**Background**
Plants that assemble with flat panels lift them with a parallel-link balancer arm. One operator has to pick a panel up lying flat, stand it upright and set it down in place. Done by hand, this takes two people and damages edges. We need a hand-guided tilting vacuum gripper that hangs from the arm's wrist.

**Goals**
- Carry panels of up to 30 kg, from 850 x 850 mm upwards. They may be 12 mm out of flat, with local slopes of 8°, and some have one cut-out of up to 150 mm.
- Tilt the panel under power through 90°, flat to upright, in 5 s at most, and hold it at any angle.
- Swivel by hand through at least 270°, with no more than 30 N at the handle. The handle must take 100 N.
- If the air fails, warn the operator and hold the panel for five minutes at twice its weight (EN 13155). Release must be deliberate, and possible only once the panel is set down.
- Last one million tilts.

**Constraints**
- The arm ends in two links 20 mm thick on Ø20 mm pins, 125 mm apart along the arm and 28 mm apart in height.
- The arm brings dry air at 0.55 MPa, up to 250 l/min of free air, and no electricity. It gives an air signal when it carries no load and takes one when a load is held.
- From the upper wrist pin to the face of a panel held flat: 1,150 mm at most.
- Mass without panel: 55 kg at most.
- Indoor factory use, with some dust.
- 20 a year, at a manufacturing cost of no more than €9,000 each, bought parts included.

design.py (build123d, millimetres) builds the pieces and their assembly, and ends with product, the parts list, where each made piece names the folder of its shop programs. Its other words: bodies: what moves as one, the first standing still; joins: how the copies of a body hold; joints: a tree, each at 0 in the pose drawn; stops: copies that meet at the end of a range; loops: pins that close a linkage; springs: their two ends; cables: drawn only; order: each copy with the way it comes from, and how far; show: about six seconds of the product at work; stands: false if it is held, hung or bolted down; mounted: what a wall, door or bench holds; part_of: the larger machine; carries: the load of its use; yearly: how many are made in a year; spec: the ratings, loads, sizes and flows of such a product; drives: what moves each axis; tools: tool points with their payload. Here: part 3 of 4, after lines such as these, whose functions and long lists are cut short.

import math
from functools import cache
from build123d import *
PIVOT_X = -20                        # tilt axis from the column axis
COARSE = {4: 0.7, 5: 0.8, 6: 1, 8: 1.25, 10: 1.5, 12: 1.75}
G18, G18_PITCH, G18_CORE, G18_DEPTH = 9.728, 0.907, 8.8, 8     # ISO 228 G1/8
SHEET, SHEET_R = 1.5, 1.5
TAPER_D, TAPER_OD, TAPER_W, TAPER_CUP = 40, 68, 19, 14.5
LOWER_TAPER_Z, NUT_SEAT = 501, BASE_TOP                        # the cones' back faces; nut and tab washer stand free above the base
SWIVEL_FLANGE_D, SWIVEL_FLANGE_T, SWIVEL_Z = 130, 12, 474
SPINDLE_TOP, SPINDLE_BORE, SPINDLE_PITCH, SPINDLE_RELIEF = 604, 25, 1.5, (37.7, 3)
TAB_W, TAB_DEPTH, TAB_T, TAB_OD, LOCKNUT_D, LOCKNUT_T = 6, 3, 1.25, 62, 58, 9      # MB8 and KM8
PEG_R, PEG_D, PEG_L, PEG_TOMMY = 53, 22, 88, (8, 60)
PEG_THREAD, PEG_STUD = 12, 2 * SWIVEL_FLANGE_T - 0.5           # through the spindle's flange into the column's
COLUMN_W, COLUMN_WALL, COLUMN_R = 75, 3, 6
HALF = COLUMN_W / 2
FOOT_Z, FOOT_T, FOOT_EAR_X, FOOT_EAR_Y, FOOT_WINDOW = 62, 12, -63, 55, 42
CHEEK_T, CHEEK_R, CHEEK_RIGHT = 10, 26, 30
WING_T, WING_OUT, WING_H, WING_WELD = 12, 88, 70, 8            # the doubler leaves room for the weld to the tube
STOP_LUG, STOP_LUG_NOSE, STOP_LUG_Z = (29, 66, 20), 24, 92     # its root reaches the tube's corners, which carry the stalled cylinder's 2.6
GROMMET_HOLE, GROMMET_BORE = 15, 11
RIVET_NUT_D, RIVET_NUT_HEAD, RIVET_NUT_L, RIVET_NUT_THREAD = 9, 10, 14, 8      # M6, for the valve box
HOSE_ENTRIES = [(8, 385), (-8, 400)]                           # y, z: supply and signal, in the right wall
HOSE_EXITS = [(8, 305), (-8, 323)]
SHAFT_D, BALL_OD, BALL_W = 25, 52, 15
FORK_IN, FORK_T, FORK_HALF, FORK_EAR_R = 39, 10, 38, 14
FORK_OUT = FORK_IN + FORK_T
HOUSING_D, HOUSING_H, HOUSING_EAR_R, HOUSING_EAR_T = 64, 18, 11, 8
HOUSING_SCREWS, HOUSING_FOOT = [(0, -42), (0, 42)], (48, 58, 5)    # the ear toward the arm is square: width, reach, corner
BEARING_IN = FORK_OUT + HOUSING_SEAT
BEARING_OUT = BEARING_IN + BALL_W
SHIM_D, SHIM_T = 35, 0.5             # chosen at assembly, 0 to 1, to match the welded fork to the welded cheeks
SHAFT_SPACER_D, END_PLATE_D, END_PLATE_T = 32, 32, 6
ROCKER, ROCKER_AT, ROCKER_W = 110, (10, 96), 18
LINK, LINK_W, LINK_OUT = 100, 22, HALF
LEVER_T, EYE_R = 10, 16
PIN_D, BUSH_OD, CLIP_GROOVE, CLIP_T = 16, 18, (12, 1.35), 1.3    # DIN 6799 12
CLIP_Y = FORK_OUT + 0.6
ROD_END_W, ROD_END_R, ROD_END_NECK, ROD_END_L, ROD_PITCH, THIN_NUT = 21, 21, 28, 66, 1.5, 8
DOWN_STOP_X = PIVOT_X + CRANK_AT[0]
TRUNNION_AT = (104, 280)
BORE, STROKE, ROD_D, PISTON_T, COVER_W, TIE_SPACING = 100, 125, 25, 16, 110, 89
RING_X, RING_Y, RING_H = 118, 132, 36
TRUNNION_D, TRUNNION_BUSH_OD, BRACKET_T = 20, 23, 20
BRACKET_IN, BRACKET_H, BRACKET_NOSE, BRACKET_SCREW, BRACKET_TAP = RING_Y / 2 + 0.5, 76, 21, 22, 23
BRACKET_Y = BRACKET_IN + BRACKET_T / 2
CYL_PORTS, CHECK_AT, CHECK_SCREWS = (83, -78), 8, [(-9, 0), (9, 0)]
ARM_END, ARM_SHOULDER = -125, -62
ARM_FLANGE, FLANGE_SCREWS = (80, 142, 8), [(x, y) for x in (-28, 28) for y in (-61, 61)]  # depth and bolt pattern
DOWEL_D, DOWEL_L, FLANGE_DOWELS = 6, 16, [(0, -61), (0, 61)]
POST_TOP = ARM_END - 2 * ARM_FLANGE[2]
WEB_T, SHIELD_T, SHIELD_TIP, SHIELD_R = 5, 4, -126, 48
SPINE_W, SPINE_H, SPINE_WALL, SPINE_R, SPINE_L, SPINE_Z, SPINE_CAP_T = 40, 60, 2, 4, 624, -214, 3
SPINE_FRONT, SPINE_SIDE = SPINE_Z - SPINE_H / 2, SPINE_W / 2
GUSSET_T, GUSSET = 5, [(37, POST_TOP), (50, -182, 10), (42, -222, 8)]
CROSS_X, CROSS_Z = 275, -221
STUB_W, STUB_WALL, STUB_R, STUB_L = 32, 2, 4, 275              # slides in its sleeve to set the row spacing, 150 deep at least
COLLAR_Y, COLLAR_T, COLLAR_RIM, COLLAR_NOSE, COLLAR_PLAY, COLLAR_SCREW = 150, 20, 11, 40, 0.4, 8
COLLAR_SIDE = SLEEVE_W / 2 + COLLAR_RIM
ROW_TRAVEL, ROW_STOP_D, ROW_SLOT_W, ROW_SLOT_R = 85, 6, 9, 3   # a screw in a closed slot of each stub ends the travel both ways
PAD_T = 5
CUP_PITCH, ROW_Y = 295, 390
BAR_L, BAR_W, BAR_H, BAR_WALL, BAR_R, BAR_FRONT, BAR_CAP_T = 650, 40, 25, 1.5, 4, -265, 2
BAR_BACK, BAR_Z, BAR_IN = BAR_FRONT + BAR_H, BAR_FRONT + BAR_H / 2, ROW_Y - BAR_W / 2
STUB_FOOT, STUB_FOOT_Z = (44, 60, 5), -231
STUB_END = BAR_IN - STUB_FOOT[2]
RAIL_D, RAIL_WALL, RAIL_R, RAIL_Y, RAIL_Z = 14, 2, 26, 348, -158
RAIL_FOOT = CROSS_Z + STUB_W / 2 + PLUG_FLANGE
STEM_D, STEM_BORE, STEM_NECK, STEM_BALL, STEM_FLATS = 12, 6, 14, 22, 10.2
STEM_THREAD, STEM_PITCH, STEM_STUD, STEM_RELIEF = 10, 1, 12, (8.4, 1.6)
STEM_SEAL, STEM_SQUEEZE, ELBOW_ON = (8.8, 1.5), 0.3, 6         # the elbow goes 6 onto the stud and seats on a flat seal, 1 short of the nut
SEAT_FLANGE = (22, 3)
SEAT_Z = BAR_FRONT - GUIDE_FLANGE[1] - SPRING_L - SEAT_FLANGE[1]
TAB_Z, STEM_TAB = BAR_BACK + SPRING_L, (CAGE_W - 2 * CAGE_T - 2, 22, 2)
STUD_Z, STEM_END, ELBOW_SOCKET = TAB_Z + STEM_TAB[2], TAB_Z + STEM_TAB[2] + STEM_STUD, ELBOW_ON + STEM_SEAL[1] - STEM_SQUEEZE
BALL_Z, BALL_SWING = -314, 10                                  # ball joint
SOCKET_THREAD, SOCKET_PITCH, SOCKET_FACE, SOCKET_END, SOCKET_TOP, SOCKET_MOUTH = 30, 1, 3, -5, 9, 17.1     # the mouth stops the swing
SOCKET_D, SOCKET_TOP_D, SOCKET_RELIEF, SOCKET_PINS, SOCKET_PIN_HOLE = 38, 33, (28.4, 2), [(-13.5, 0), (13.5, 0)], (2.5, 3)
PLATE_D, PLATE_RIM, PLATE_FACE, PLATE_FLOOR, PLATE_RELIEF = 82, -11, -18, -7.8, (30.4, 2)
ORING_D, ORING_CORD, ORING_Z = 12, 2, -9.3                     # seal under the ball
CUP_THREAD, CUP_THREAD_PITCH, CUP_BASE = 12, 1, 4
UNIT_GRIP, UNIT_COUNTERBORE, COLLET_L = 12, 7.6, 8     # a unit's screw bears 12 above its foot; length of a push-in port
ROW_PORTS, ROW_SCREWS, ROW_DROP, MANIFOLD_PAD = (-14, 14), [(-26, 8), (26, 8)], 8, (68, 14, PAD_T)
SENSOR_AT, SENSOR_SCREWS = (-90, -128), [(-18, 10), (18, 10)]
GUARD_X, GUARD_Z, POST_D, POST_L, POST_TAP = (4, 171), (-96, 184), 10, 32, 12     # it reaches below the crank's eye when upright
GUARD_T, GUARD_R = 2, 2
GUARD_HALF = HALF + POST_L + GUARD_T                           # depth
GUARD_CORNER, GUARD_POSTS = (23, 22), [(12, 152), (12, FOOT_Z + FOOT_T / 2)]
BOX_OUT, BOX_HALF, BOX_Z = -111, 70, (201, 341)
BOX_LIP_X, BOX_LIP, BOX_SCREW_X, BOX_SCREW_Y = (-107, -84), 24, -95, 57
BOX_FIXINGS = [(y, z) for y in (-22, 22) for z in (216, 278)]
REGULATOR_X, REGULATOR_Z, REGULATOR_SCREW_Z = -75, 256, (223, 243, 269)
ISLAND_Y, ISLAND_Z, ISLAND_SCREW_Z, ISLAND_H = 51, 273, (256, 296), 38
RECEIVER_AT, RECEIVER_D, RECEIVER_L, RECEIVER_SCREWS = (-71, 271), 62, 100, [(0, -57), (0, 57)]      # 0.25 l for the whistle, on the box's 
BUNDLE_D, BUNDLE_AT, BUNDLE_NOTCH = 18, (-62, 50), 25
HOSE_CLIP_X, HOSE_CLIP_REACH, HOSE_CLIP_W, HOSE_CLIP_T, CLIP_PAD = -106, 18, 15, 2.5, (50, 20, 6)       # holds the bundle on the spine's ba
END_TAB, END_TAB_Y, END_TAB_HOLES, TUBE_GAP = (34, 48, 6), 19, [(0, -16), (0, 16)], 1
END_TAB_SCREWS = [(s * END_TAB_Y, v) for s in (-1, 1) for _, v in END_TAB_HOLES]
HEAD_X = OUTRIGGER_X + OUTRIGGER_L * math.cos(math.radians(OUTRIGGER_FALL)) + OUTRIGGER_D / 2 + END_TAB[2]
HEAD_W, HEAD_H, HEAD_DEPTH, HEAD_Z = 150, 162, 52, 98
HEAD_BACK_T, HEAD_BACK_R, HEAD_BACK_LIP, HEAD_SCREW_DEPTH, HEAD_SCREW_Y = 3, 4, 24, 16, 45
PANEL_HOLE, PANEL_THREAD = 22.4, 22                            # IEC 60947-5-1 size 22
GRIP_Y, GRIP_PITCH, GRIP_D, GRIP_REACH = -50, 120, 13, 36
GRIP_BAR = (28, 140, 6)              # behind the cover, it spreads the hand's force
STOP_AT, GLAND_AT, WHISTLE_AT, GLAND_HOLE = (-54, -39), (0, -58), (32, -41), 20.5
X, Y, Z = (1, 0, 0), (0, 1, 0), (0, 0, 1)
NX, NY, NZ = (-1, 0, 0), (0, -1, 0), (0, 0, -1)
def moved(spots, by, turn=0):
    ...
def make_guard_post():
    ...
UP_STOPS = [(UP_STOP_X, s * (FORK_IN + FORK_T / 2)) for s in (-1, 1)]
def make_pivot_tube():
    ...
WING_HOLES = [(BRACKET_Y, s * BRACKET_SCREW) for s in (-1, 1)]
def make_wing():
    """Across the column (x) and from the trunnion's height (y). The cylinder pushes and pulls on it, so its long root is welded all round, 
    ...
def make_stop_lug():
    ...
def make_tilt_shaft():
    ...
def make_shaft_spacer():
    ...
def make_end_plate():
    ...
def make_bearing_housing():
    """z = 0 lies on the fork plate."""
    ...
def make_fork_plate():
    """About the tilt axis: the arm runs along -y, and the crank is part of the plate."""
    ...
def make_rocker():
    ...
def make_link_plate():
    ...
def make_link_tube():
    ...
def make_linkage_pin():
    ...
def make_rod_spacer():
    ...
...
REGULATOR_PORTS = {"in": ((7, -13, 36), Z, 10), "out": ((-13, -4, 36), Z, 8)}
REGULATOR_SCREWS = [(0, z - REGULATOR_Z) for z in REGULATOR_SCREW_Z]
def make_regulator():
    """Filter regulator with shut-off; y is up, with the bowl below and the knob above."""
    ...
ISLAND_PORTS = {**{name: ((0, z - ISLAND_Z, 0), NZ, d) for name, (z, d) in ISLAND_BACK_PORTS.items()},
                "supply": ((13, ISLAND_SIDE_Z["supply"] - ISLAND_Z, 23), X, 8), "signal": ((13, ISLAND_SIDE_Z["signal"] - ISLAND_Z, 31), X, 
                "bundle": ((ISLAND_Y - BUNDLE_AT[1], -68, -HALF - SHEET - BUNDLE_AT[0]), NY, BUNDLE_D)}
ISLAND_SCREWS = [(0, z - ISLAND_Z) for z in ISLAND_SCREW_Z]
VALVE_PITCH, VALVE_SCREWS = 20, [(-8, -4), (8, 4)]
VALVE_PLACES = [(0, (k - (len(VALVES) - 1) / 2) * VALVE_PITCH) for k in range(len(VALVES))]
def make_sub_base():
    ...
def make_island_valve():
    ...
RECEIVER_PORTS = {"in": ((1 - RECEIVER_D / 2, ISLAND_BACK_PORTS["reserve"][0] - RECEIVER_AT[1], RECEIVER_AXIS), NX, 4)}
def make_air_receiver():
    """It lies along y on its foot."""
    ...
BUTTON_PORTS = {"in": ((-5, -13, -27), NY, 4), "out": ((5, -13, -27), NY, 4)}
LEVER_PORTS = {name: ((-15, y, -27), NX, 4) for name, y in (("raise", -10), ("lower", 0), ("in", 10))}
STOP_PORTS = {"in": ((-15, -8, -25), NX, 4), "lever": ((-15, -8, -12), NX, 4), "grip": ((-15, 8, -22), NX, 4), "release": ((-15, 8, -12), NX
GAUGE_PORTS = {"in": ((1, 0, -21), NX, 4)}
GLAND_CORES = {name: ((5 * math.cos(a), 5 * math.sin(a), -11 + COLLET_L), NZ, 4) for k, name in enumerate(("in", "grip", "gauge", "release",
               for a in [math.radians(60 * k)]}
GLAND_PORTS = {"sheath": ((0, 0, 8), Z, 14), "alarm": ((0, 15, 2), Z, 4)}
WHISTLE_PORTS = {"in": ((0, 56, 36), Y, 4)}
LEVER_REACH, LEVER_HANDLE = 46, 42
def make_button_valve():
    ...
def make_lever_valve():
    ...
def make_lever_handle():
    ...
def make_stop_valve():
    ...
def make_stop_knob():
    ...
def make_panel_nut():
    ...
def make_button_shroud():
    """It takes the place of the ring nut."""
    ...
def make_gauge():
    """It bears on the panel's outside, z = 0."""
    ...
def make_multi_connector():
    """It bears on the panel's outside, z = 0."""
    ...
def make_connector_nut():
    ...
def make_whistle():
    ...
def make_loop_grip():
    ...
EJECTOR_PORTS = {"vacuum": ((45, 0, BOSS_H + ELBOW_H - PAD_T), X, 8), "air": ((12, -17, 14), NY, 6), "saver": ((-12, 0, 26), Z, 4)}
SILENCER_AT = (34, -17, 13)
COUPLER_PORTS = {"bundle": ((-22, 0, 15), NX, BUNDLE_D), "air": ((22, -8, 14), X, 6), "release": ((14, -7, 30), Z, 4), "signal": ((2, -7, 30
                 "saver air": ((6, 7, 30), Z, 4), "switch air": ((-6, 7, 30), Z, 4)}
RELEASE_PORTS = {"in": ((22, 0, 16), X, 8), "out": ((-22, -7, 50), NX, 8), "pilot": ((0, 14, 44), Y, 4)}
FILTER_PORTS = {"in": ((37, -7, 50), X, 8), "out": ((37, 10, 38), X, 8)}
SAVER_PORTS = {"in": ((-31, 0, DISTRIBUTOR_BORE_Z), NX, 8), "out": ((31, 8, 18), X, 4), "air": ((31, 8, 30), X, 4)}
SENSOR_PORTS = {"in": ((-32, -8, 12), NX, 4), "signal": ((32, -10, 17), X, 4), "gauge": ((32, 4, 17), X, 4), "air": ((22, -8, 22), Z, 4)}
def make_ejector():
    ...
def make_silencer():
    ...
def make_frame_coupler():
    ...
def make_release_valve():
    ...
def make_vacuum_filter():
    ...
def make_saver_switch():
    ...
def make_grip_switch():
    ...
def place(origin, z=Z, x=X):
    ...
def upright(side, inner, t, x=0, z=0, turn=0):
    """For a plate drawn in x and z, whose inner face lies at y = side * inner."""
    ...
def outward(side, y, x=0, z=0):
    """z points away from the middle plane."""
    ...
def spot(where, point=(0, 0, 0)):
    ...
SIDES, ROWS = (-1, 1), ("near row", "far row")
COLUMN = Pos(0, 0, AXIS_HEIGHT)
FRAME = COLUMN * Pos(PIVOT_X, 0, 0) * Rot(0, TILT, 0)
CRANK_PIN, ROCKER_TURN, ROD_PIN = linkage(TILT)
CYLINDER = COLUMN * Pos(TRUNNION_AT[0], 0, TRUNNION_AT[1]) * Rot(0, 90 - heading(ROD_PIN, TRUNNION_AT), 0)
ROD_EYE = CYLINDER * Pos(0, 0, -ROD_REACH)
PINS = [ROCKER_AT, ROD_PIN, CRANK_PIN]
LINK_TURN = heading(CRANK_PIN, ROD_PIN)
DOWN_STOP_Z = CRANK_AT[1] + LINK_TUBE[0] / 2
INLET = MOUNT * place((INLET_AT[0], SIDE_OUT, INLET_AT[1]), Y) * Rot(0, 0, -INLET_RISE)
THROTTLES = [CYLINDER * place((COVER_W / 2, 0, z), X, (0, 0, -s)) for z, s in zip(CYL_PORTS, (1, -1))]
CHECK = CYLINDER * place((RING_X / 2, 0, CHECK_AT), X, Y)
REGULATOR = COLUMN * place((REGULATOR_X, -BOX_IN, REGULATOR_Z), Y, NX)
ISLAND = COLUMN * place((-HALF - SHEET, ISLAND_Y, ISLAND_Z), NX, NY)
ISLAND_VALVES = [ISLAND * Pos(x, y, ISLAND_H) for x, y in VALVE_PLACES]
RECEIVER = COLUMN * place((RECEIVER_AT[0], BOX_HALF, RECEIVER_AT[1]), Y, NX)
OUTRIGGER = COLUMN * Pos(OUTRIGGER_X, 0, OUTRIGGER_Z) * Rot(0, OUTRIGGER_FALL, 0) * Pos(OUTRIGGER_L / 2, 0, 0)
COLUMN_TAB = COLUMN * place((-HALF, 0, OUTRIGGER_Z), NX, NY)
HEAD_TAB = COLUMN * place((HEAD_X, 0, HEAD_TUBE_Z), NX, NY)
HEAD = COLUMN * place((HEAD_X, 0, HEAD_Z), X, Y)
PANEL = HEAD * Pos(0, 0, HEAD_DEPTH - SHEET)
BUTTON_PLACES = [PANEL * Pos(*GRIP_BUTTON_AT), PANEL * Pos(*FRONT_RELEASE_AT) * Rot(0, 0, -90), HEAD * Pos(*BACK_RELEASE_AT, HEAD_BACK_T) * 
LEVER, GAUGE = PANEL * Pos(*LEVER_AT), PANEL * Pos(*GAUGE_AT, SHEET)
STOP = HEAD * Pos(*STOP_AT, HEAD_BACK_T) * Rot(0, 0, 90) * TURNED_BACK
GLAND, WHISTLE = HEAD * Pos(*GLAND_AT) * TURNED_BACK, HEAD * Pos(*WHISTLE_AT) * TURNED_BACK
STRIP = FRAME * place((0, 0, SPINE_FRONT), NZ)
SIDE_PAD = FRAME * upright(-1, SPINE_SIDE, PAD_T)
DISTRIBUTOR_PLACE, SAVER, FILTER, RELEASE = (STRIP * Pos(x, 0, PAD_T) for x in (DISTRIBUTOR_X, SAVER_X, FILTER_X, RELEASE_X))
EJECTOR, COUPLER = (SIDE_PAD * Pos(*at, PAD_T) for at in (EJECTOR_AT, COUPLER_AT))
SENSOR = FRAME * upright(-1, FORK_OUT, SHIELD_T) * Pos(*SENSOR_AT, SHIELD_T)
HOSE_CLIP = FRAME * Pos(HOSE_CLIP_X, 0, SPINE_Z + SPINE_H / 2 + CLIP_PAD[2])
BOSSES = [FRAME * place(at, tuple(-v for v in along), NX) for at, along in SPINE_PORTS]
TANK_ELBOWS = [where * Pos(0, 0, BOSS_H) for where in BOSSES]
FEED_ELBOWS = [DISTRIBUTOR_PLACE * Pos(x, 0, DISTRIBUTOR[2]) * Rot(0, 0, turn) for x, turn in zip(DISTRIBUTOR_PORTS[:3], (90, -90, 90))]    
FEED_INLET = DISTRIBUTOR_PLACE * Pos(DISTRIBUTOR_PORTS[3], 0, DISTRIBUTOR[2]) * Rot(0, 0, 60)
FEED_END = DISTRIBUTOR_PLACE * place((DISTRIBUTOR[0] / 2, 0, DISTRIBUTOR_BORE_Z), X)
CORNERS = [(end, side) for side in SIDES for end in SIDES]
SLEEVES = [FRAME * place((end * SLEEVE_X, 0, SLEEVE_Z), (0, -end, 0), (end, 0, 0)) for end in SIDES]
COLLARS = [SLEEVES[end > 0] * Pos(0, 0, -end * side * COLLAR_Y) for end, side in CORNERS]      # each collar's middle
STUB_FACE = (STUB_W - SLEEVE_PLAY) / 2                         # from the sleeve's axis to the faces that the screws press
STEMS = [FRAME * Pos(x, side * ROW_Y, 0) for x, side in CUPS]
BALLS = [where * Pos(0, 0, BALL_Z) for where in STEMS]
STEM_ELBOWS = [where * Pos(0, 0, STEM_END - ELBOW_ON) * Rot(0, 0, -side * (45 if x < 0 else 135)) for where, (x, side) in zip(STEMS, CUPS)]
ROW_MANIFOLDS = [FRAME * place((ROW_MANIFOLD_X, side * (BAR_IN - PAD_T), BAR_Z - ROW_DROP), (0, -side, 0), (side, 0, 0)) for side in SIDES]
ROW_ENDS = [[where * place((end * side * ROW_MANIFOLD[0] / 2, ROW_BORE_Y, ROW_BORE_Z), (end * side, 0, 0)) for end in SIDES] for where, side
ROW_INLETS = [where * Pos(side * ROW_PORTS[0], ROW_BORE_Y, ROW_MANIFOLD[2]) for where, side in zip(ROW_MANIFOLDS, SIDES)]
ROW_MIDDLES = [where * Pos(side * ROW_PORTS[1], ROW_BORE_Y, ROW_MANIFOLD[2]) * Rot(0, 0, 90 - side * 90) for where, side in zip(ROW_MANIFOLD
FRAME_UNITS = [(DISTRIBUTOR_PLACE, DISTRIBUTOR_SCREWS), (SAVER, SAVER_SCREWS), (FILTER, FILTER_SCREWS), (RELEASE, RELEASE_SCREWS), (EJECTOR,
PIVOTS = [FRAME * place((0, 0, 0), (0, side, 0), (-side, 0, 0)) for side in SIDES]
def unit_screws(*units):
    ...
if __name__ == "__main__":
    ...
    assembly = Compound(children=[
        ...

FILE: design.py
        COLUMN * outward(1, CHEEK_T - HALF, PIVOT_X) * make_pivot_tube(),  # Pivot tube-1
        *[COLUMN * place((HALF - (WING_T if s > 0 else 0), 0, TRUNNION_AT[1]), (s, 0, 0), (0, s, 0)) * make_wing() for s in SIDES],  # Wing
        COLUMN * Pos(0, 0, STOP_LUG_Z) * make_stop_lug(),  # Stop lug-1
        *[COLUMN * place((x, y, FORK_HALF + HEX[10][1]), NZ, Y) * hex_bolt(10, 30) for x, y in UP_STOPS],  # Up stop bolt
        COLUMN * place((DOWN_STOP_X, 0, DOWN_STOP_Z + HEX[10][1]), NZ, Y) * hex_bolt(10, 35),  # Down stop bolt-1
        *[COLUMN * place((x, y, z), NZ, Y) * nut(10) for x, y, z in [(*at, FOOT_Z) for at in UP_STOPS] + [(DOWN_STOP_X, 0, STOP_LUG_Z)]],  # Stop nut
        *[COLUMN * place((HALF, y, z), X) * grommet(GROMMET_HOLE, GROMMET_BORE, COLUMN_WALL) for y, z in HOSE_ENTRIES],  # Column grommet
        *[COLUMN * place((-HALF - SHEET, y, z), NX) * grommet(GROMMET_HOLE, GROMMET_BORE, COLUMN_WALL + SHEET) for y, z in HOSE_EXITS],  # Box grommet
        COLUMN * outward(1, 0, PIVOT_X) * make_tilt_shaft(),  # Tilt shaft-1
        *[where * Pos(0, 0, HALF) * washer(SHAFT_D + 0.1, SHIM_D, SHIM_T) for where in PIVOTS],  # Pivot shim
        *[where * Pos(0, 0, HALF + SHIM_T) * make_shaft_spacer() for where in PIVOTS],  # Shaft spacer
        *[where * Pos(0, 0, BEARING_IN) * make_ball_inner() for where in PIVOTS],  # Tilt bearing inner
        *[where * Pos(0, 0, BEARING_IN) * make_ball_outer() for where in PIVOTS],  # Tilt bearing outer
        *[where * Pos(0, 0, FORK_OUT) * make_bearing_housing() for where in PIVOTS],  # Bearing housing
        *[where * Pos(x, y, FORK_OUT + HOUSING_EAR_T) * cap_screw(8, 16) for where in PIVOTS for x, y in HOUSING_SCREWS],  # Housing screw
        *[where * Pos(0, 0, BEARING_OUT) * make_circlip() for where in PIVOTS],  # Circlip
        *[where * Pos(0, 0, BEARING_OUT) * make_end_plate() for where in PIVOTS],  # End plate
        *[where * Pos(0, 0, BEARING_OUT + END_PLATE_T) * sunk_screw(8, 20) for where in PIVOTS],  # End screw
        *[COLUMN * outward(1, 0, *pin) * make_linkage_pin() for pin in PINS],  # Linkage pin
        *[COLUMN * outward(s, CLIP_Y, *pin) * make_e_clip() for pin in PINS for s in SIDES],  # Pin clip
        *[COLUMN * outward(s, HALF + 0.25, *pin) * washer(PIN_D, 22, 1) for pin in PINS for s in SIDES],  # Thrust washer
        *[COLUMN * upright(s, FORK_IN, LEVER_T, *ROCKER_AT, ROCKER_TURN) * make_rocker() for s in SIDES],  # Rocker
        *[COLUMN * outward(s, FORK_IN, *pin) * washer(PIN_D, BUSH_OD, LEVER_T) for s in SIDES for pin in (ROCKER_AT, ROD_PIN)],  # Rocker bush
        *[COLUMN * upright(s, LINK_OUT - LEVER_T, LEVER_T, *CRANK_PIN, LINK_TURN) * make_link_plate() for s in SIDES],  # Link plate
        *[COLUMN * outward(s, LINK_OUT - LEVER_T, *pin) * washer(PIN_D, BUSH_OD, LEVER_T) for s in SIDES for pin in (CRANK_PIN, ROD_PIN)],  # Link bush
        COLUMN * outward(1, LEVER_T - LINK_OUT, *CRANK_PIN) * make_link_tube(),  # Link tube-1
        *[COLUMN * outward(s, ROD_END_W / 2 + 0.3, *ROD_PIN) * make_rod_spacer() for s in SIDES],  # Rod spacer
        CYLINDER * make_cylinder_barrel(),  # Cylinder barrel-1
        ROD_EYE * Pos(0, 0, ROD_END_NECK + THIN_NUT) * make_piston_rod(),  # Piston rod-1
        ROD_EYE * make_rod_end(),  # Rod end-1
        ROD_EYE * Pos(0, 0, ROD_END_NECK) * nut(16, True),  # Rod nut-1
        *[where * make_throttle() for where in THROTTLES],  # Throttle
        CHECK * make_pilot_check_valve(),  # Pilot check valve-1
        *unit_screws((CHECK, CHECK_SCREWS)),  # Check valve screw
        *[COLUMN * upright(s, BRACKET_IN, BRACKET_T, *TRUNNION_AT) * make_trunnion_bracket() for s in SIDES],  # Trunnion bracket
        *[COLUMN * outward(s, BRACKET_IN, *TRUNNION_AT) * washer(TRUNNION_D, TRUNNION_BUSH_OD, BRACKET_T) for s in SIDES],  # Trunnion bush
        *[COLUMN * place((HALF - DOWEL_L / 2, s * BRACKET_Y, TRUNNION_AT[1]), X) * make_dowel() for s in SIDES],  # Bracket dowel
        *[COLUMN * place((HALF - WING_T, s * y, TRUNNION_AT[1] + z), NX) * cap_screw(8, 30) for s in SIDES for y, z in WING_HOLES],  # Bracket screw
        *[FRAME * upright(s, FORK_IN, FORK_T) * make_fork_plate() for s in SIDES],  # Fork plate
        FRAME * place((-WEB_T / 2, 0, (ARM_END + ARM_SHOULDER) / 2), X, Y) * make_arm_web(),  # Arm web-1
        FRAME * upright(-1, FORK_OUT, SHIELD_T) * make_near_shield(),  # Near shield-1
        FRAME * upright(1, FORK_OUT, SHIELD_T) * make_far_shield(),  # Far shield-1
        FRAME * Pos(0, 0, ARM_END - ARM_FLANGE[2]) * make_arm_flange(),  # Arm flange-1
        FRAME * Pos(0, 0, POST_TOP) * make_spine_flange(),  # Spine flange-1
        *[FRAME * Pos(x, y, POST_TOP) * make_dowel() for x, y in FLANGE_DOWELS],  # Flange dowel
        *[FRAME * place((x, y, POST_TOP), NZ) * cap_screw(8, 16) for x, y in FLANGE_SCREWS],  # Flange screw
        *[FRAME * upright(s, SPINE_SIDE, GUSSET_T) * make_gusset() for s in SIDES],  # Gusset
        FRAME * make_spine(),  # Spine-1
        *[FRAME * place((s * SPINE_L / 2, 0, SPINE_Z), (s, 0, 0)) * make_spine_cap() for s in SIDES],  # Spine cap
        *[where * make_port_boss() for where in BOSSES],  # Port boss
        STRIP * make_front_strip(),  # Front strip-1
        SIDE_PAD * make_side_pad(),  # Side pad-1
        HOSE_CLIP * Pos(-CLIP_TAP[0], 0, -CLIP_PAD[2]) * make_clip_pad(),  # Clip pad-1
        HOSE_CLIP * make_hose_clip(),  # Hose clip-1
        HOSE_CLIP * Pos(0, 0, HOSE_CLIP_T) * button_screw(5, 8),  # Clip screw-1
        *[where * make_cross_sleeve() for where in SLEEVES],  # Cross sleeve
        *[where * Pos(0, 0, -COLLAR_T / 2) * make_clamp_collar() for where in COLLARS],  # Clamp collar
        *[where * place((STUB_FACE + 30, s * COLLAR_SCREW, 0), X) * cap_screw(8, 30) for where in COLLARS for s in SIDES],  # Clamp screw
        *[where * place((0, STUB_FACE + 20, 0), Y) * cap_screw(8, 20) for where in COLLARS],  # Gib screw
        *[where * place((0, COLLAR_SIDE, 0), Y) * nut(8, True) for where in COLLARS],  # Gib nut
        *[where * place((0, -COLLAR_SIDE, 0), NY) * button_screw(ROW_STOP_D, 16) for where in COLLARS],  # Row stop screw
        *[FRAME * place((0, s * ROW_Y, BAR_Z), (0, 0, -s)) * make_cup_bar() for s in SIDES],  # Cup bar
        *[FRAME * place((end * BAR_L / 2, s * ROW_Y, BAR_Z), (end, 0, 0)) * make_bar_cap() for end, s in CORNERS],  # Bar cap
        *[FRAME * place((end * CROSS_X, s * BAR_IN, STUB_FOOT_Z), (0, -s, 0)) * make_stub_foot() for end, s in CORNERS],  # Stub foot
        *[FRAME * place((end * CROSS_X, s * STUB_END, CROSS_Z), (0, -s, 0), (s, 0, 0)) * make_stub() for end, s in CORNERS],  # Stub
        *[where * Pos(0, 0, BAR_BACK) * make_cage() for where in STEMS],  # Cage
        *[where * Pos(0, 0, BAR_FRONT) * make_cup_sleeve() for where in STEMS],  # Cup sleeve
        *[FRAME * Pos(0, s * RAIL_Y, RAIL_FOOT) * make_rail() for s in SIDES],  # Rail
        *[FRAME * Pos(end * CROSS_X, s * RAIL_Y, RAIL_FOOT) * make_rail_plug() for end, s in CORNERS],  # Rail plug
        *[FRAME * place((end * CROSS_X, s * RAIL_Y, CROSS_Z + STUB_W / 2 - STUB_WALL), NZ) * cap_screw(6, 16) for end, s in CORNERS],  # Rail screw
        *[where * Pos(0, 0, BAR_FRONT) * make_stem_guide() for where in STEMS],  # Stem guide
        *[where * make_stem() for where in BALLS],  # Stem
        *[where * Pos(0, 0, SEAT_Z) * make_spring_seat() for where in STEMS],  # Spring seat
        *[where * Pos(0, 0, z) * make_stem_spring() for where in STEMS for z in (SEAT_Z + SEAT_FLANGE[1], BAR_BACK)],  # Stem spring
        *[where * Pos(0, 0, TAB_Z) * make_stem_tab() for where in STEMS],  # Stem tab
        *[where * Pos(0, 0, STUD_Z) * nut(STEM_THREAD, True) for where in STEMS],  # Stem nut
        *[where * make_stem_elbow() for where in STEM_ELBOWS],  # Stem elbow
        *[where * Pos(0, 0, STEM_END - STEM_SQUEEZE) * washer(STEM_BORE, *STEM_SEAL) for where in STEMS],  # Stem seal
        *[where * make_ball_collar() for where in BALLS],  # Ball collar
        *[where * make_backing_plate() for where in BALLS],  # Backing plate
        *[where * Pos(0, 0, ORING_Z) * make_oring() for where in BALLS],  # Ball seal
        *[where * make_cup() for where in BALLS],  # Suction cup
        *[where * place((0, 0, PLATE_FACE - CUP_BASE), NZ) * make_hollow_screw() for where in BALLS],  # Hollow screw
        *[where * place((0, 0, PLATE_FACE - CUP_BASE - 3), NZ) * make_felt_filter() for where in BALLS],  # Felt filter
        *[where * Pos(0, ROW_DROP, -PAD_T) * make_manifold_pad() for where in ROW_MANIFOLDS],  # Manifold pad
        *[where * make_row_manifold() for where in ROW_MANIFOLDS],  # Row manifold
        *unit_screws(*[(where, ROW_SCREWS) for where in ROW_MANIFOLDS]),  # Manifold screw
        *[where * make_cup_cock() for ends in ROW_ENDS for where in ends],  # Cup cock
        *[where * make_elbow_cock() for where in ROW_MIDDLES],  # Elbow cock
        *[where * straight(8) for where in (*ROW_INLETS, FEED_END)],  # Straight fitting
        *[where * elbow(8) for where in (*TANK_ELBOWS, *FEED_ELBOWS[1:], FEED_INLET)],  # Elbow fitting
        FEED_ELBOWS[0] * elbow(4),  # Pilot elbow-1
        DISTRIBUTOR_PLACE * make_distributor(),  # Distributor-1
        SAVER * make_saver_switch(),  # Air saving switch-1
        FILTER * make_vacuum_filter(),  # Vacuum filter-1
        RELEASE * make_release_valve(),  # Release valve-1
        EJECTOR * make_ejector(),  # Ejector-1
        EJECTOR * place(SILENCER_AT, NY) * make_silencer(),  # Silencer-1
        COUPLER * make_frame_coupler(),  # Frame coupler-1
        SENSOR * make_grip_switch(),  # Grip switch-1
        *unit_screws(*FRAME_UNITS, (SENSOR, SENSOR_SCREWS)),  # Unit screw
        *[COLUMN * outward(s, HALF, *at) * make_guard_post() for s in SIDES for at in GUARD_POSTS],  # Guard post
        COLUMN * make_near_guard(),  # Near guard-1
        COLUMN * make_far_guard(),  # Far guard-1
        COLUMN * Pos(0, 0, GUARD_Z[0] - GUARD_T) * make_guard_floor(),  # Guard floor-1

        *[COLUMN * outward(s, GUARD_HALF, *at) * button_screw(5, 10) for s in SIDES for at in GUARD_POSTS],  # Guard screw
        COLUMN * make_valve_box(),  # Valve box-1
        *[COLUMN * place((-HALF - SHEET, y, z), NX) * button_screw(6, 16) for y, z in BOX_FIXINGS],  # Box screw
        *[COLUMN * place((BOX_SCREW_X, s * BOX_SCREW_Y, z - up * 2 * SHEET), (0, 0, -up)) * make_clinch_nut() for z, up in zip(BOX_Z, SIDES) for s in SIDES],  # Cover clinch nut
        *[COLUMN * place((-HALF, ISLAND_Y, z), X) * make_clinch_nut() for z in ISLAND_SCREW_Z],  # Back clinch nut
        *[COLUMN * place((x, BOX_IN, z), NY) * make_clinch_nut() for x, z in RECEIVER_HOLES],  # Side clinch nut
        RECEIVER * make_air_receiver(),  # Air receiver-1
        *unit_screws((RECEIVER, RECEIVER_SCREWS)),  # Receiver screw
        REGULATOR * make_regulator(),  # Filter regulator-1
        *[COLUMN * outward(-1, BOX_HALF, REGULATOR_X, z) * button_screw(4, 8) for z in REGULATOR_SCREW_Z],  # Regulator screw
        ISLAND * make_sub_base(),  # Valve sub-base-1
        *unit_screws((ISLAND, ISLAND_SCREWS)),  # Sub-base screw
        ISLAND_VALVES[0] * make_island_valve(),  # Tilt valve-1
        ISLAND_VALVES[1] * make_island_valve(),  # Grip valve-1
        ISLAND_VALVES[2] * make_island_valve(),  # Set-down valve-1
        ISLAND_VALVES[3] * make_island_valve(),  # Load valve-1
        ISLAND_VALVES[4] * make_island_valve(),  # Alarm valve-1
        ISLAND_VALVES[5] * make_island_valve(),  # Interlock valve-1
        *unit_screws(*[(where, VALVE_SCREWS) for where in ISLAND_VALVES]),  # Valve screw
        COLUMN * make_box_cover(),  # Box cover-1
        *[COLUMN * place((BOX_SCREW_X, s * BOX_SCREW_Y, z), (0, 0, up)) * button_screw(4, 6) for z, up in zip(BOX_Z, SIDES) for s in SIDES],  # Cover screw
        *[OUTRIGGER * outward(s, TUBE_GAP) * make_outrigger_tube() for s in SIDES],  # Outrigger tube
        *[where * Pos(-s * END_TAB_Y, 0) * make_outrigger_tab() for s in SIDES for where in (COLUMN_TAB, HEAD_TAB)],  # Outrigger tab
        *[COLUMN_TAB * Pos(u, v, END_TAB[2]) * cap_screw(6, 16) for u, v in END_TAB_SCREWS],  # Outrigger screw
        *[HEAD_TAB * Pos(u, v, END_TAB[2]) * cap_screw(6, 16) for u, v in END_TAB_SCREWS],  # Tab screw
        *[HEAD * Pos(u, v, HEAD_BACK_T) * nut(6) for u, v in (*HEAD_TAB_HOLES, WHISTLE_AT)],  # Head nut
        HEAD * make_head_back(),  # Head back-1
        *[HEAD * place((u * HEAD_SCREW_Y, v * (HEAD_BACK_H / 2 - HEAD_BACK_T), HEAD_SCREW_DEPTH), (0, -v, 0)) * make_clinch_nut() for u, v in CORNERS],  # Head clinch nut
        HEAD * make_head_cover(),  # Head cover-1
        *[HEAD * place((u * HEAD_SCREW_Y, v * HEAD_H / 2, HEAD_SCREW_DEPTH), (0, v, 0)) * button_screw(4, 8) for u, v in CORNERS],  # Head screw
        PANEL * Pos(GRIP_Y, 0, SHEET) * Rot(0, 0, 90) * make_loop_grip(),  # Loop grip-1
        PANEL * Pos(GRIP_Y, 0, -GRIP_BAR[2]) * make_grip_bar(),  # Grip bar-1
        *[PANEL * place((*at, -GRIP_BAR[2]), NZ) * button_screw(6, 16) for at in GRIP_HOLES],  # Grip screw
        *[where * make_button_valve() for where in BUTTON_PLACES],  # Button valve
        *[where * Pos(0, 0, t) * make_button_shroud() for where, t in zip(BUTTON_PLACES[1:], (SHEET, HEAD_BACK_T))],  # Button shroud
        LEVER * make_lever_valve(),  # Lever valve-1
        LEVER * Pos(0, 0, LEVER_REACH) * make_lever_handle(),  # Lever handle-1
        STOP * make_stop_valve(),  # Stop valve-1
        STOP * Pos(0, 0, 13) * make_stop_knob(),  # Stop knob-1
        GAUGE * make_gauge(),  # Vacuum gauge-1
        *[where * make_panel_nut() for where in [*[at * Pos(0, 0, SHEET) for at in (BUTTON_PLACES[0], LEVER)], STOP * Pos(0, 0, HEAD_BACK_T), GAUGE * Pos(0, 0, -SHEET - 5)]],  # Panel nut
        GLAND * make_multi_connector(),  # Multi connector-1
        HEAD * Pos(*GLAND_AT, HEAD_BACK_T) * make_connector_nut(),  # Connector nut-1
        WHISTLE * make_whistle(),  # Alarm whistle-1
    ])


# ================================================================ hoses
CLEAR_TUBE = "#c8ccc8 plastic"


def plug(body, where, port, lead):
    """A port's mouth, and the corner that lies this far in front of it."""
    root, direction = Vector(port[0]), Vector(port[1])
    return [(body, Vector(spot(where, root + direction * (COLLET_L + ahead)))) for ahead in ((0, lead) if lead else (0,))]


def via(body, where, *corners):
    return [(body, Vector(spot(where, corner))) for corner in corners]


def hose(d, start, between, end, finish="black rubber"):
    """From port to port, with each corner rounded as widely as its legs allow."""
    corners = start + between + end[::-1]
    legs = [b[1] - a[1] for a, b in zip(corners, corners[1:])]
    turns = [0, *(math.tan(math.radians(a.get_angle(b)) / 2) + 1e-6 for a, b in zip(legs, legs[1:])), 0]
    radii = [leg.length / (a + b or 1) for leg, a, b in zip(legs, turns, turns[1:])]
    through = [(*corners[0], legs[0])]
    for k, (body, corner) in enumerate(corners[1:-1]):
        reach = min(radii[k], radii[k + 1]) * turns[k + 1]
        through += [(body, corner - legs[k].normalized() * reach, legs[k]), (body, corner + legs[k + 1].normalized() * reach, legs[k + 1])]
    last = (*corners[-1], legs[-1])
    kept = [p for p, before in zip(through, [None, *through]) if before is None or min((p[1] - before[1]).length, (p[1] - last[1]).length) > 1.5]
    return {"d": d, "finish": finish, "through": [[body, [round(v, 2) for v in at], [round(v, 4) for v in along.normalized()]] for body, at, along in [*kept, last]]}


def on_column(*corners):
    return via("column", COLUMN, *corners)


def on_frame(*corners):
    return via("frame", FRAME, *corners)


def in_head(*corners):
    return via("column", HEAD, *corners)


def row_hoses(row):
    """The feed from the distributor, slack with the row right out and bowed along the frame; and a hose to each cup, slack with its stem pushed in."""
    side, first, body = SIDES[row], 3 * row, ROWS[row]
    cups = [plug(f"stem {first + k + 1}", STEM_ELBOWS[first + k], STEM_ELBOW_PORT, lead) for k, lead in enumerate((25, 30, 32))]
    return [hose(8, plug("frame", FEED_ELBOWS[2 - row], ELBOW_PORT, 115), via(body, FRAME, (-170, side * 215, -307)), plug(body, ROW_INLETS[row], STRAIGHT_PORT, 60)),
            hose(8, plug(body, ROW_ENDS[row][0], COCK_PORT, 27), via(body, FRAME, (-244, side * 328, -221)), cups[0]),
            hose(8, plug(body, ROW_MIDDLES[row], ELBOW_PORT, 67), [], cups[1]),
            hose(8, plug(body, ROW_ENDS[row][1], COCK_PORT, 273), via(body, FRAME, (242, side * 352, -222)), cups[2])]


def supply_hoses():
    """The loops round the swivel, and the bundle's loop behind the arm, are the slack for the two axes."""
    c, ((ya, za), (yb, zb)), ((_, zc), (_, zd)) = "column", HOSE_ENTRIES, HOSE_EXITS
    clip = HOSE_CLIP_T + BUNDLE_D / 2
    return [
        hose(10, plug("base", INLET, INLET_PORTS["supply"], 58), via("base", COLUMN, (245, 46, 545)) + on_column((206, 8, za), (-3, ya, za), (-5, ya, zc), (-36, ya, zc), (-82, ya, zc), (-82, 10, REGULATOR_Z - 13)), plug(c, REGULATOR, REGULATOR_PORTS["in"], 0)),
        hose(10, plug("base", INLET, INLET_PORTS["signal"], 58), via("base", COLUMN, (234, 30, 535)) + on_column((198, -8, zb), (-3, yb, zb), (-5, yb, zd), (-70, yb, zd)), plug(c, ISLAND, ISLAND_PORTS["signal"], 0)),
        hose(8, plug(c, REGULATOR, REGULATOR_PORTS["out"], 0), [], plug(c, ISLAND, ISLAND_PORTS["supply"], 0)),
        hose(4, plug(c, ISLAND, ISLAND_PORTS["reserve"], 22), [], plug(c, RECEIVER, RECEIVER_PORTS["in"], 24)),
        hose(14, plug(c, ISLAND, ISLAND_PORTS["control"], 16), on_column((30, 82, 338), (135, 82, 338), (214, 60, 295), (263, 25, 165), (HEAD_X - 60, 0, HEAD_Z + GLAND_AT[1])), plug(c, GLAND, GLAND_PORTS["sheath"], 0)),
        hose(BUNDLE_D, plug(c, ISLAND, ISLAND_PORTS["bundle"], 50), on_column((-112, 226, 112)) + via("frame", HOSE_CLIP, (HOSE_CLIP_REACH, 205, clip), (HOSE_CLIP_REACH, 10, clip), (HOSE_CLIP_REACH, -10, clip), (HOSE_CLIP_REACH, -94, clip))
             + on_frame((-8, -47, -241)), plug("frame", COUPLER, COUPLER_PORTS["bundle"], 0)),
    ]


def cylinder_hoses():
    b = "barrel"
    return [
        hose(8, plug("column", ISLAND, ISLAND_PORTS["raise"], 16), on_column((20, 70, 220), (128, 112, 220)) + via(b, CYLINDER, (62, 118, 0)), plug(b, CHECK, CHECK_PORTS["raise"], 55)),
        hose(8, plug("column", ISLAND, ISLAND_PORTS["lower"], 16), on_column((14, 68, 232), (104, 116, 232)) + via(b, CYLINDER, (50, 128, 16)), plug(b, CHECK, CHECK_PORTS["lower"], 62)),
        hose(8, plug(b, CHECK, CHECK_PORTS["head"], 0), [], plug(b, THROTTLES[0], THROTTLE_PORTS["tube"], 0)),
        hose(8, plug(b, CHECK, CHECK_PORTS["rod"], 0), [], plug(b, THROTTLES[1], THROTTLE_PORTS["tube"], 0), "white plastic"),
    ]


def frame_hoses():
    f = "frame"
    return [
        hose(6, plug(f, COUPLER, COUPLER_PORTS["air"], 27), [], plug(f, EJECTOR, EJECTOR_PORTS["air"], 0)),
        hose(8, plug(f, EJECTOR, EJECTOR_PORTS["vacuum"], 0), [], plug(f, TANK_ELBOWS[0], ELBOW_PORT, 0)),
        hose(8, plug(f, TANK_ELBOWS[1], ELBOW_PORT, 0), [], plug(f, RELEASE, RELEASE_PORTS["in"], 0)),
        hose(8, plug(f, RELEASE, RELEASE_PORTS["out"], 0), [], plug(f, FILTER, FILTER_PORTS["in"], 0)),
        hose(8, plug(f, FILTER, FILTER_PORTS["out"], 53), on_frame((110, -74, -308), (-32, -109, -311)), plug(f, FEED_INLET, ELBOW_PORT, 119)),
        hose(8, plug(f, FEED_END, STRAIGHT_PORT, 0), [], plug(f, SAVER, SAVER_PORTS["in"], 0)),
        hose(4, plug(f, COUPLER, COUPLER_PORTS["release"], 16), on_frame((140, -79, -293)), plug(f, RELEASE, RELEASE_PORTS["pilot"], 20), CLEAR_TUBE),
        hose(4, plug(f, SAVER, SAVER_PORTS["out"], 20), on_frame((-10, -30, -264), (50, -62, -266), (112, -92, -262)), plug(f, EJECTOR, EJECTOR_PORTS["saver"], 28), CLEAR_TUBE),
        hose(4, plug(f, FEED_ELBOWS[0], ELBOW_PORT, 14), on_frame((-238, -36, -215), (-200, -66, -140)), plug(f, SENSOR, SENSOR_PORTS["in"], 30), CLEAR_TUBE),
        hose(4, plug(f, SENSOR, SENSOR_PORTS["signal"], 14), on_frame((-30, -88, -150), (-6, -86, -205), (50, -86, -232)), plug(f, COUPLER, COUPLER_PORTS["signal"], 24)),
        hose(4, plug(f, SENSOR, SENSOR_PORTS["gauge"], 14), on_frame((-20, -98, -146), (-14, -94, -215), (40, -76, -238)), plug(f, COUPLER, COUPLER_PORTS["gauge"], 16)),
        hose(4, plug(f, COUPLER, COUPLER_PORTS["saver air"], 38), on_frame((70, -104, -276), (40, -64, -282), (-10, -30, -279)), plug(f, SAVER, SAVER_PORTS["air"], 20), CLEAR_TUBE),
        hose(4, plug(f, COUPLER, COUPLER_PORTS["switch air"], 44), on_frame((-24, -110, -218)), plug(f, SENSOR, SENSOR_PORTS["air"], 26)),
    ]


def head_hoses():
    """Each tube between the back and the cover has a service loop: the cover stands 80 off with all of them plugged in."""
    def core(name, lead):
        return plug("column", GLAND, GLAND_CORES[name], lead)

    def stop(name, lead):
        return plug("column", STOP, STOP_PORTS[name], lead)

    def button(k, name, lead):
        return plug("column", BUTTON_PLACES[k], BUTTON_PORTS[name], lead)

    def tilt_lever(name, lead):
        return plug("column", LEVER, LEVER_PORTS[name], lead)

    return [hose(4, *route) for route in (
        (core("in", 22), in_head((-81, -16, 44)), stop("in", 22)),
        (stop("lever", 26), in_head((-1, 39, 1)), tilt_lever("in", 20)),
        (stop("grip", 40), in_head((-11, 13, 9), (6, -17, 3)), button(0, "in", 14)),
        (stop("release", 30), in_head((-16, 27, 3)), button(2, "in", 16)),
        (button(2, "out", 73), in_head((23, 71, 5)), button(1, "in", 39)),
        (button(1, "out", 14), in_head((-38, -23, 57)), core("release", 26)),
        (button(0, "out", 10), in_head((-36, -38, 26), (-35, -61, 48)), core("grip", 28)),
        (plug("column", GAUGE, GAUGE_PORTS["in"], 17), in_head((-34, 45, 7), (2, 27, 6)), core("gauge", 42)),
        (core("raise", 24), in_head((-12, -49, 54), (7, -28, 38)), tilt_lever("raise", 10)),
        (core("lower", 8), in_head((-24, -56, 45), (-10, -17, 34)), tilt_lever("lower", 9)),
        (plug("column", WHISTLE, WHISTLE_PORTS["in"], 18), on_column((HEAD_X - 64, 36, 132), (HEAD_X - 61, 20, HEAD_Z + GLAND_AT[1] + 19)), plug("column", GLAND, GLAND_PORTS["alarm"], 25)))]


# ================================================================ the product
ORANGE, BLUE, STAINLESS, ZINC, BLACKENED, ALU = "#fa541c paint", "#4b7be6 paint", "stainless steel", "zinc steel", "blackened steel", "aluminium"
S235, S355, DC01, C45, FREE, V2A, AL6061 = "mild steel S235", "structural steel S355", "steel DC01", "steel C45", "free-cutting steel 11SMnPb30", "stainless steel 304", "aluminium 6061-T6"
CRMO, AL5052 = "alloy steel 42CrMo4", "aluminium 5052-H32"


def made(material, finish, *names, **more):
    return {name: {"folder": name.lower().replace(" ", "_"), "material": material, "finish": finish, **more} for name in names}


def standard(size, finish, *names):
    return {name: {"bought": size, "finish": finish} for name in names}


def unit(name, bought, material, finish, grams, *threads):
    return {name: {"bought": bought, "material": material, "finish": finish, "grams": grams, **({"threads": list(threads)} if threads else {})}}


def thread(male, d, pitch, start, direction, length):
    return {"male": male, "d": d, "pitch": pitch, "from": list(start), "to": list(Vector(start) + Vector(direction) * length)}


def some(name, *numbers):
    return [f"{name}-{n}" for n in numbers]


def every(name, count):
    return some(name, *range(1, count + 1))


def one(*names):
    return [f"{name}-1" for name in names]


O = (0, 0, 0)
G18_STUD = thread(True, G18, G18_PITCH, O, NZ, 6)
PANEL_NECK = thread(True, PANEL_THREAD, 1, O, Z, 8)
CYLINDER_NAME = "compact air cylinder, 100 bore x 125 stroke, double acting, G1/8 ports, centre trunnion, elastic cushions"
TAPER_NAME, SEALED_NAME = "tapered roller bearing 32008 X, 40 x 68 x 19", "BEARING 6205"
PIECES = {
    **made(S235, BLUE, "Mount base", "Mount near side", "Mount far side"), **made(AL6061, BLUE, "Swivel cap"),
    **made(S355, BLUE, "Swivel housing", "Main link end", "Guide link end"),
    **made(C45, BLUE, "Spindle", threads=[thread(True, TAPER_D, SPINDLE_PITCH, (0, 0, NUT_SEAT), Z, SPINDLE_TOP - NUT_SEAT)]),
    **made(C45, ZINC, "Wrist pin", "Tilt shaft"),
    **made(S235, ZINC, "Wrist spacer", "Bumper core"),
    **made(AL5052, "#f2f2f2 paint", "Label plate"),
    **made(CRMO, BLACKENED, "Stop peg", threads=[thread(True, PEG_THREAD, COARSE[PEG_THREAD], (0, 0, -PEG_STUD), Z, PEG_STUD - SWIVEL_FLANGE_T / 2)]),
    **made(S235, ORANGE, "Column flange", threads=[thread(False, PEG_THREAD, COARSE[PEG_THREAD], (PEG_R, 0, 0), Z, SWIVEL_FLANGE_T)]),
    **made(S235, ORANGE, "Column tube", "Nut plate", "Guard post", "Clip pad", "Manifold pad", "Doubler", "Pivot tube", "Wing", "Arm web", "Near shield", "Far shield", "Arm flange", "Spine flange",
           "Gusset", "Spine", "Spine cap", "Port boss", "Front strip", "Side pad", "Cross sleeve", "Cup bar", "Bar cap", "Stub", "Stub foot", "Cage", "Link tube"),
    **made(S235, ORANGE, "Foot plate", threads=[thread(False, 10, 1.5, (*at, 0), Z, FOOT_T) for at in UP_STOPS]),
    **made(S235, ORANGE, "Stop lug", threads=[thread(False, 10, 1.5, (DOWN_STOP_X, 0, 0), Z, STOP_LUG[2])]),
    **made(S355, ORANGE, "Cheek", "Fork plate", "Rocker", "Link plate", "Cup sleeve"),
    **made(DC01, ORANGE, "Valve box"),
    **made(AL5052, "#23262e paint", "Head cover"), **made(AL5052, ORANGE, "Head back", "Near guard", "Far guard", "Guard floor", "Box cover"),
    **made(FREE, ZINC, "Shaft spacer", "End plate", "Rod spacer", "Spring seat"),
    **made(C45, BLACKENED, "Bearing housing"),
    **made(CRMO, BLACKENED, "Linkage pin"),
    **made(AL6061, ALU, "Trunnion bracket", "Clamp collar", "Grip bar", "Distributor", "Row manifold"),
    **made(V2A, STAINLESS, "Rail", "Rail plug", "Outrigger tube", "Outrigger tab", "Stem tab", "Stem spring"),
    **made("stainless steel 303", STAINLESS, "Stem", threads=[thread(True, STEM_THREAD, STEM_PITCH, (0, 0, STEM_END - BALL_Z), NZ, STEM_STUD - STEM_RELIEF[1])]),
    **made("phosphor bronze", "bronze", "Stem guide"),
    **made("brass C360", "nickel", "Ball collar", threads=[thread(True, SOCKET_THREAD, SOCKET_PITCH, (0, 0, SOCKET_END), Z, SOCKET_FACE - SOCKET_RELIEF[1] - SOCKET_END)]),
    **made(AL6061, "#45423c anodised aluminium", "Backing plate", threads=[thread(False, SOCKET_THREAD, SOCKET_PITCH, (0, 0, SOCKET_FACE), NZ, SOCKET_FACE - PLATE_FLOOR - PLATE_RELIEF[1])]),
    **made("felt", "white felt", "Felt filter"),
    **standard("ISO4762 M4x16", BLACKENED, "Coupler screw", "Check valve screw", "Manifold screw", "Unit screw", "Sub-base screw", "Valve screw", "Receiver screw"),
    **standard("ISO4762 M5x25", BLACKENED, "Cap screw"), **standard("ISO4762 M6x16", STAINLESS, "Tab screw", "Outrigger screw"),
    **standard("ISO4762 M6x16", ZINC, "Rail screw"),
    **standard("ISO4762 M8x16", BLACKENED, "Housing screw", "Flange screw"), **standard("ISO4762 M8x30", BLACKENED, "Bracket screw", "Clamp screw", "Bumper screw"),
    **standard("ISO4762 M8x20", BLACKENED, "Gib screw"), **standard("ISO4035 M8", BLACKENED, "Gib nut"),
    **standard("ISO4026 M6x6", BLACKENED, "Grease plug"), **standard("ISO4026 M6x6", ZINC, "Fill plug"),
    **standard("ISO10642 M10x25", ZINC, "Spindle screw"), **standard("ISO10642 M8x20", ZINC, "End screw"),
    **standard("ISO7380 M4x6", ZINC, "Cover screw"), **standard("ISO7380 M4x8", ZINC, "Regulator screw"), **standard("ISO7380 M4x8", BLACKENED, "Head screw"),
    **standard("ISO7380 M5x10", ZINC, "Guard screw"), **standard("ISO7380 M5x8", ZINC, "Clip screw"), **standard("ISO7380 M6x16", ZINC, "Box screw", "Grip screw", "Row stop screw"),
    **standard("ISO4017 M10x12", ZINC, "Link bolt"), **standard("ISO4017 M10x30", ZINC, "Up stop bolt"), **standard("ISO4017 M10x35", ZINC, "Down stop bolt"),
    **standard("ISO4035 M10x1", ZINC, "Stem nut"), **standard("ISO4032 M10", ZINC, "Stop nut"), **standard("ISO4032 M6", ZINC, "Head nut"), **standard("ISO4035 M16x1.5", ZINC, "Wrist nut", "Rod nut"),
    **standard("ISO7089 M16", ZINC, "Wrist washer"), **standard("ISO2338 6x16", "steel", "Flange dowel", "Bracket dowel"), **standard("DIN6799 12", BLACKENED, "Pin clip"),
    **standard("CLINCH M4", ZINC, "Cover clinch nut", "Back clinch nut", "Side clinch nut", "Head clinch nut"), **standard("ORING 12x2", "black rubber", "Ball seal"),
    **standard(SEALED_NAME, "steel", "Tilt bearing inner"), **standard(SEALED_NAME, "#5a4a66 plastic", "Tilt bearing outer"),
    **unit("Taper bearing cone", TAPER_NAME, "steel", "steel", 180), **unit("Taper bearing cup", TAPER_NAME, "steel", "steel", 90),
    **unit("Lip seal", "radial shaft seal 48 x 72 x 8, NBR", "rubber NBR", "black rubber", 26),
    **unit("Tab washer", "tab washer MB8", "steel", ZINC, 14), **unit("Locknut", "locknut KM8, M40 x 1.5", "steel", BLACKENED, 85, thread(False, TAPER_D, SPINDLE_PITCH, O, Z, LOCKNUT_T)),
    **unit("Circlip", "internal circlip DIN 472 52 x 2", "spring steel", BLACKENED, 8), **unit("Thrust washer", "shim washer DIN 988 16 x 22 x 1", "steel", "steel", 1.4),
    **unit("Rocker bush", "wrapped plain bush 16 x 18 x 10, PTFE lined", "bronze", "bronze", 4), **unit("Link bush", "wrapped plain bush 16 x 18 x 10, PTFE lined", "bronze", "bronze", 4),
    **unit("Trunnion bush", "wrapped plain bush 20 x 23 x 20, PTFE lined", "bronze", "bronze", 15),
    **unit("Wrist bush", "wrapped plain bush 20 x 23 x 20, PTFE lined", "bronze", "bronze", 15), **unit("Wrist thrust washer", "polymer thrust washer 20 x 36 x 1.5", "acetal (POM)", "#4a4a4a plastic", 1.5),
    **unit("Swivel bumper", "urethane bumper sleeve 22 x 13.5 x 16, 90 Shore A", "rubber", "black rubber", 5),
    **unit("Column grommet", "rubber grommet, 11 bore, for a 15 hole", "rubber", "black rubber", 1),
    **unit("Box grommet", "rubber grommet, 11 bore, for a 15 hole in a 4.5 wall", "rubber", "black rubber", 1),
    **unit("Rivet nut", "blind rivet nut M6, knurled, flush head", "steel", ZINC, 3, thread(False, 6, 1, (0, 0, -RIVET_NUT_L), Z, RIVET_NUT_THREAD)),
    **unit("Hose clip", "rubber-lined P-clip 18 x 15, DIN 3016, M5", "steel", ZINC, 14), **unit("Pivot shim", "shim washer DIN 988 25 x 35 x 0.5", "steel", "steel", 1.8),
    **unit("Cylinder barrel", CYLINDER_NAME, "aluminium", ALU, 2700, *[thread(False, G18, G18_PITCH, (COVER_W / 2, 0, z), NX, G18_DEPTH) for z in CYL_PORTS],
           *[thread(False, 4, 0.7, (RING_X / 2, y, CHECK_AT + z), NX, 6.5) for y, z in CHECK_SCREWS]),
    **unit("Piston rod", CYLINDER_NAME, "steel", "chrome", 900, thread(False, 16, ROD_PITCH, O, Z, 34)),
    **unit("Rod end", "rod end ISO 12240-4, 16 bore, male M16 x 1.5", "steel", ZINC, 210, thread(True, 16, ROD_PITCH, (0, 0, ROD_END_L), NZ, 40)),
    **unit("Throttle", "exhaust throttle elbow G1/8 with lock nut, 8 mm tube", "brass", "nickel", 25, G18_STUD),
    **unit("Pilot check valve", "dual pilot-operated check valve, 8 mm tubes", "aluminium", "#23232e plastic", 70),
    **unit("Supply coupler", "twin bulkhead coupler, one 10 mm tube and one two-core tube", "aluminium", ALU, 70),
    **unit("Suction cup", "bellows suction cup 120, NBR 55 Shore A, with steel insert", "rubber NBR", "#20242c rubber", 170),
    **unit("Hollow screw", "hollow cup screw M12 x 1 with filter seat", "aluminium", ALU, 12, thread(True, CUP_THREAD, CUP_THREAD_PITCH, O, NZ, CUP_BASE + 7)),
    **unit("Stem elbow", "push-in swivel elbow, female M10 x 1 with flat seat, 8 mm tube", "brass", "nickel", 26, thread(False, STEM_THREAD, STEM_PITCH, O, Z, ELBOW_SOCKET)),
    **unit("Stem seal", "flat seal 6 x 8.8 x 1.5, NBR", "rubber NBR", "black rubber", 0.1),
    **unit("Cup cock", "mini ball cock G1/8 for vacuum, PTFE seats, straight, 8 mm tube", "brass", "nickel", 30, G18_STUD),
    **unit("Elbow cock", "mini ball cock G1/8 for vacuum, PTFE seats, swivel elbow, 8 mm tube", "brass", "nickel", 32, G18_STUD),
    **unit("Straight fitting", "push-in fitting G1/8, straight, 8 mm tube", "brass", "nickel", 12, G18_STUD),
    **unit("Elbow fitting", "push-in swivel elbow G1/8, 8 mm tube", "brass", "nickel", 18, G18_STUD),
    **unit("Pilot elbow", "push-in swivel elbow G1/8, 4 mm tube", "brass", "nickel", 14, G18_STUD),
    **unit("Ejector", "vacuum ejector, 1.5 mm nozzle, -85 kPa, with check valve and air-piloted shut-off", "aluminium", "#e8eaea plastic", 160, thread(False, G18, G18_PITCH, SILENCER_AT, Y, 7)),
    **unit("Silencer", "exhaust silencer G1/8", "HDPE", "white plastic", 6, G18_STUD),
    **unit("Frame coupler", "multi-tube connector, one 6 mm and three 4 mm tubes, with two 4 mm branches off the 6", "PA6", "#454b4e plastic", 45),
    **unit("Release valve", "3/2 vacuum isolating and release valve, air piloted, 8 mm tubes", "aluminium", ALU, 120),
    **unit("Vacuum filter", "vacuum filter 30 micron, 8 mm tubes", "PC", "#eef0f4 plastic", 110),
    **unit("Air saving switch", "vacuum-operated 3/2 pilot valve, set to -75 kPa", "aluminium", "#eef0f4 plastic", 130),
    **unit("Grip switch", "vacuum-operated 3/2 pilot valve, set to -65 kPa, with gauge port", "aluminium", ALU, 95),
    **unit("Filter regulator", "filter regulator 5 micron with shut-off, 0.55 MPa", "aluminium", "#c9ccd0 plastic", 190, *[thread(False, 4, 0.7, (x, y, 0), Z, 8) for x, y in REGULATOR_SCREWS]),
    **unit("Valve sub-base", "pneumatic multipole sub-base, six stations, with a check valve to its reserve gallery", "aluminium", ALU, 240,
           *[thread(False, 4, 0.7, (x, y, ISLAND_H), NZ, 7) for at in VALVE_PLACES for x, y in moved(VALVE_SCREWS, at)]),
    **unit("Tilt valve", "5/3 valve, exhaust centre, double air pilot, sub-base", "aluminium", "#c9ccd0 plastic", 50),
    **unit("Grip valve", "5/2 valve, bistable, double air pilot, sub-base", "aluminium", "#c9ccd0 plastic", 50),
    **unit("Set-down valve", "3/2 valve, normally shut, single air pilot, sub-base", "aluminium", "#c9ccd0 plastic", 30),
    **unit("Load valve", "3/2 valve, bistable, double air pilot, with inlet check valve, sub-base", "aluminium", "#c9ccd0 plastic", 35),
    **unit("Alarm valve", "3/2 valve, bistable, double air pilot, sub-base", "aluminium", "#c9ccd0 plastic", 35),
    **unit("Interlock valve", "3/2 valve, normally open, single air pilot, sub-base", "aluminium", "#c9ccd0 plastic", 30),
    **unit("Air receiver", "air receiver 0.25 l, 1 MPa, with foot, 4 mm tube", "aluminium", ALU, 240),
    **unit("Button valve", "3/2 push-button valve, 22 mm panel, 4 mm tubes", "PA6", "#9aa0a6 plastic", 35, PANEL_NECK),
    **unit("Lever valve", "5/3 hand lever valve, spring centred, 22 mm panel, 4 mm tubes", "aluminium", "black plastic", 85, PANEL_NECK, thread(True, 8, 1.25, (0, 0, LEVER_REACH), Z, 12)),
    **unit("Lever handle", "tapered handle M8, 14 x 42", "bakelite", "black plastic", 8, thread(False, 8, 1.25, O, Z, 12)),
    **unit("Stop valve", "3/2 latching stop valve, 22 mm panel, with a triple outlet, 4 mm tubes", "PA6", "#9aa0a6 plastic", 50, PANEL_NECK, thread(True, 8, 1.25, (0, 0, 13), Z, 9)),
    **unit("Stop knob", "red mushroom knob M8, 34 across", "PA6", "#e8262c plastic", 9, thread(False, 8, 1.25, O, Z, 9)),
    **unit("Vacuum gauge", "panel vacuum gauge 42, 0 to -100 kPa", "steel", STAINLESS, 55, thread(True, PANEL_THREAD, 1, O, NZ, 9)),
    **unit("Panel nut", "panel ring nut M22 x 1", "brass", "nickel", 11, thread(False, PANEL_THREAD, 1, O, Z, 5)),
    **unit("Button shroud", "push-button shroud M22 x 1, 30 x 14", "aluminium", ALU, 11, thread(False, PANEL_THREAD, 1, O, Z, 5)),
    **unit("Multi connector", "multi-tube bulkhead connector M20, seven 4 mm tubes", "brass", "brass", 45, thread(True, 20, 1.5, O, NZ, 11)),
    **unit("Connector nut", "gland locknut M20 x 1.5", "brass", "nickel", 8, thread(False, 20, 1.5, O, Z, 5)),
    **unit("Alarm whistle", "pneumatic alarm whistle, 0.5 mm nozzle, M6 foot, 4 mm tube", "aluminium", "white plastic", 30, thread(True, 6, 1, O, NZ, 10)),
    **unit("Loop grip", "bow handle, black polyamide, 120 centres, M6 inserts", "PA6", "black plastic", 32, *[thread(False, 6, 1, (s * GRIP_PITCH / 2, 0, 0), Z, 13) for s in SIDES]),
}

SIX = range(1, 7)
MOUNT_WELDMENT = one("Mount base", "Swivel housing", "Mount near side", "Mount far side")
ROW_PIECES = {1: ("Cup bar", "Rail", "Manifold pad", "Row manifold", "Elbow cock", "Straight fitting"),
              2: ("Bar cap", "Stub foot", "Stub", "Rail plug", "Rail screw", "Manifold screw", "Cup cock"), 3: ("Cage", "Cup sleeve", "Stem guide"), 6: ("Stem spring",)}
BODIES = {
    "base": MOUNT_WELDMENT,
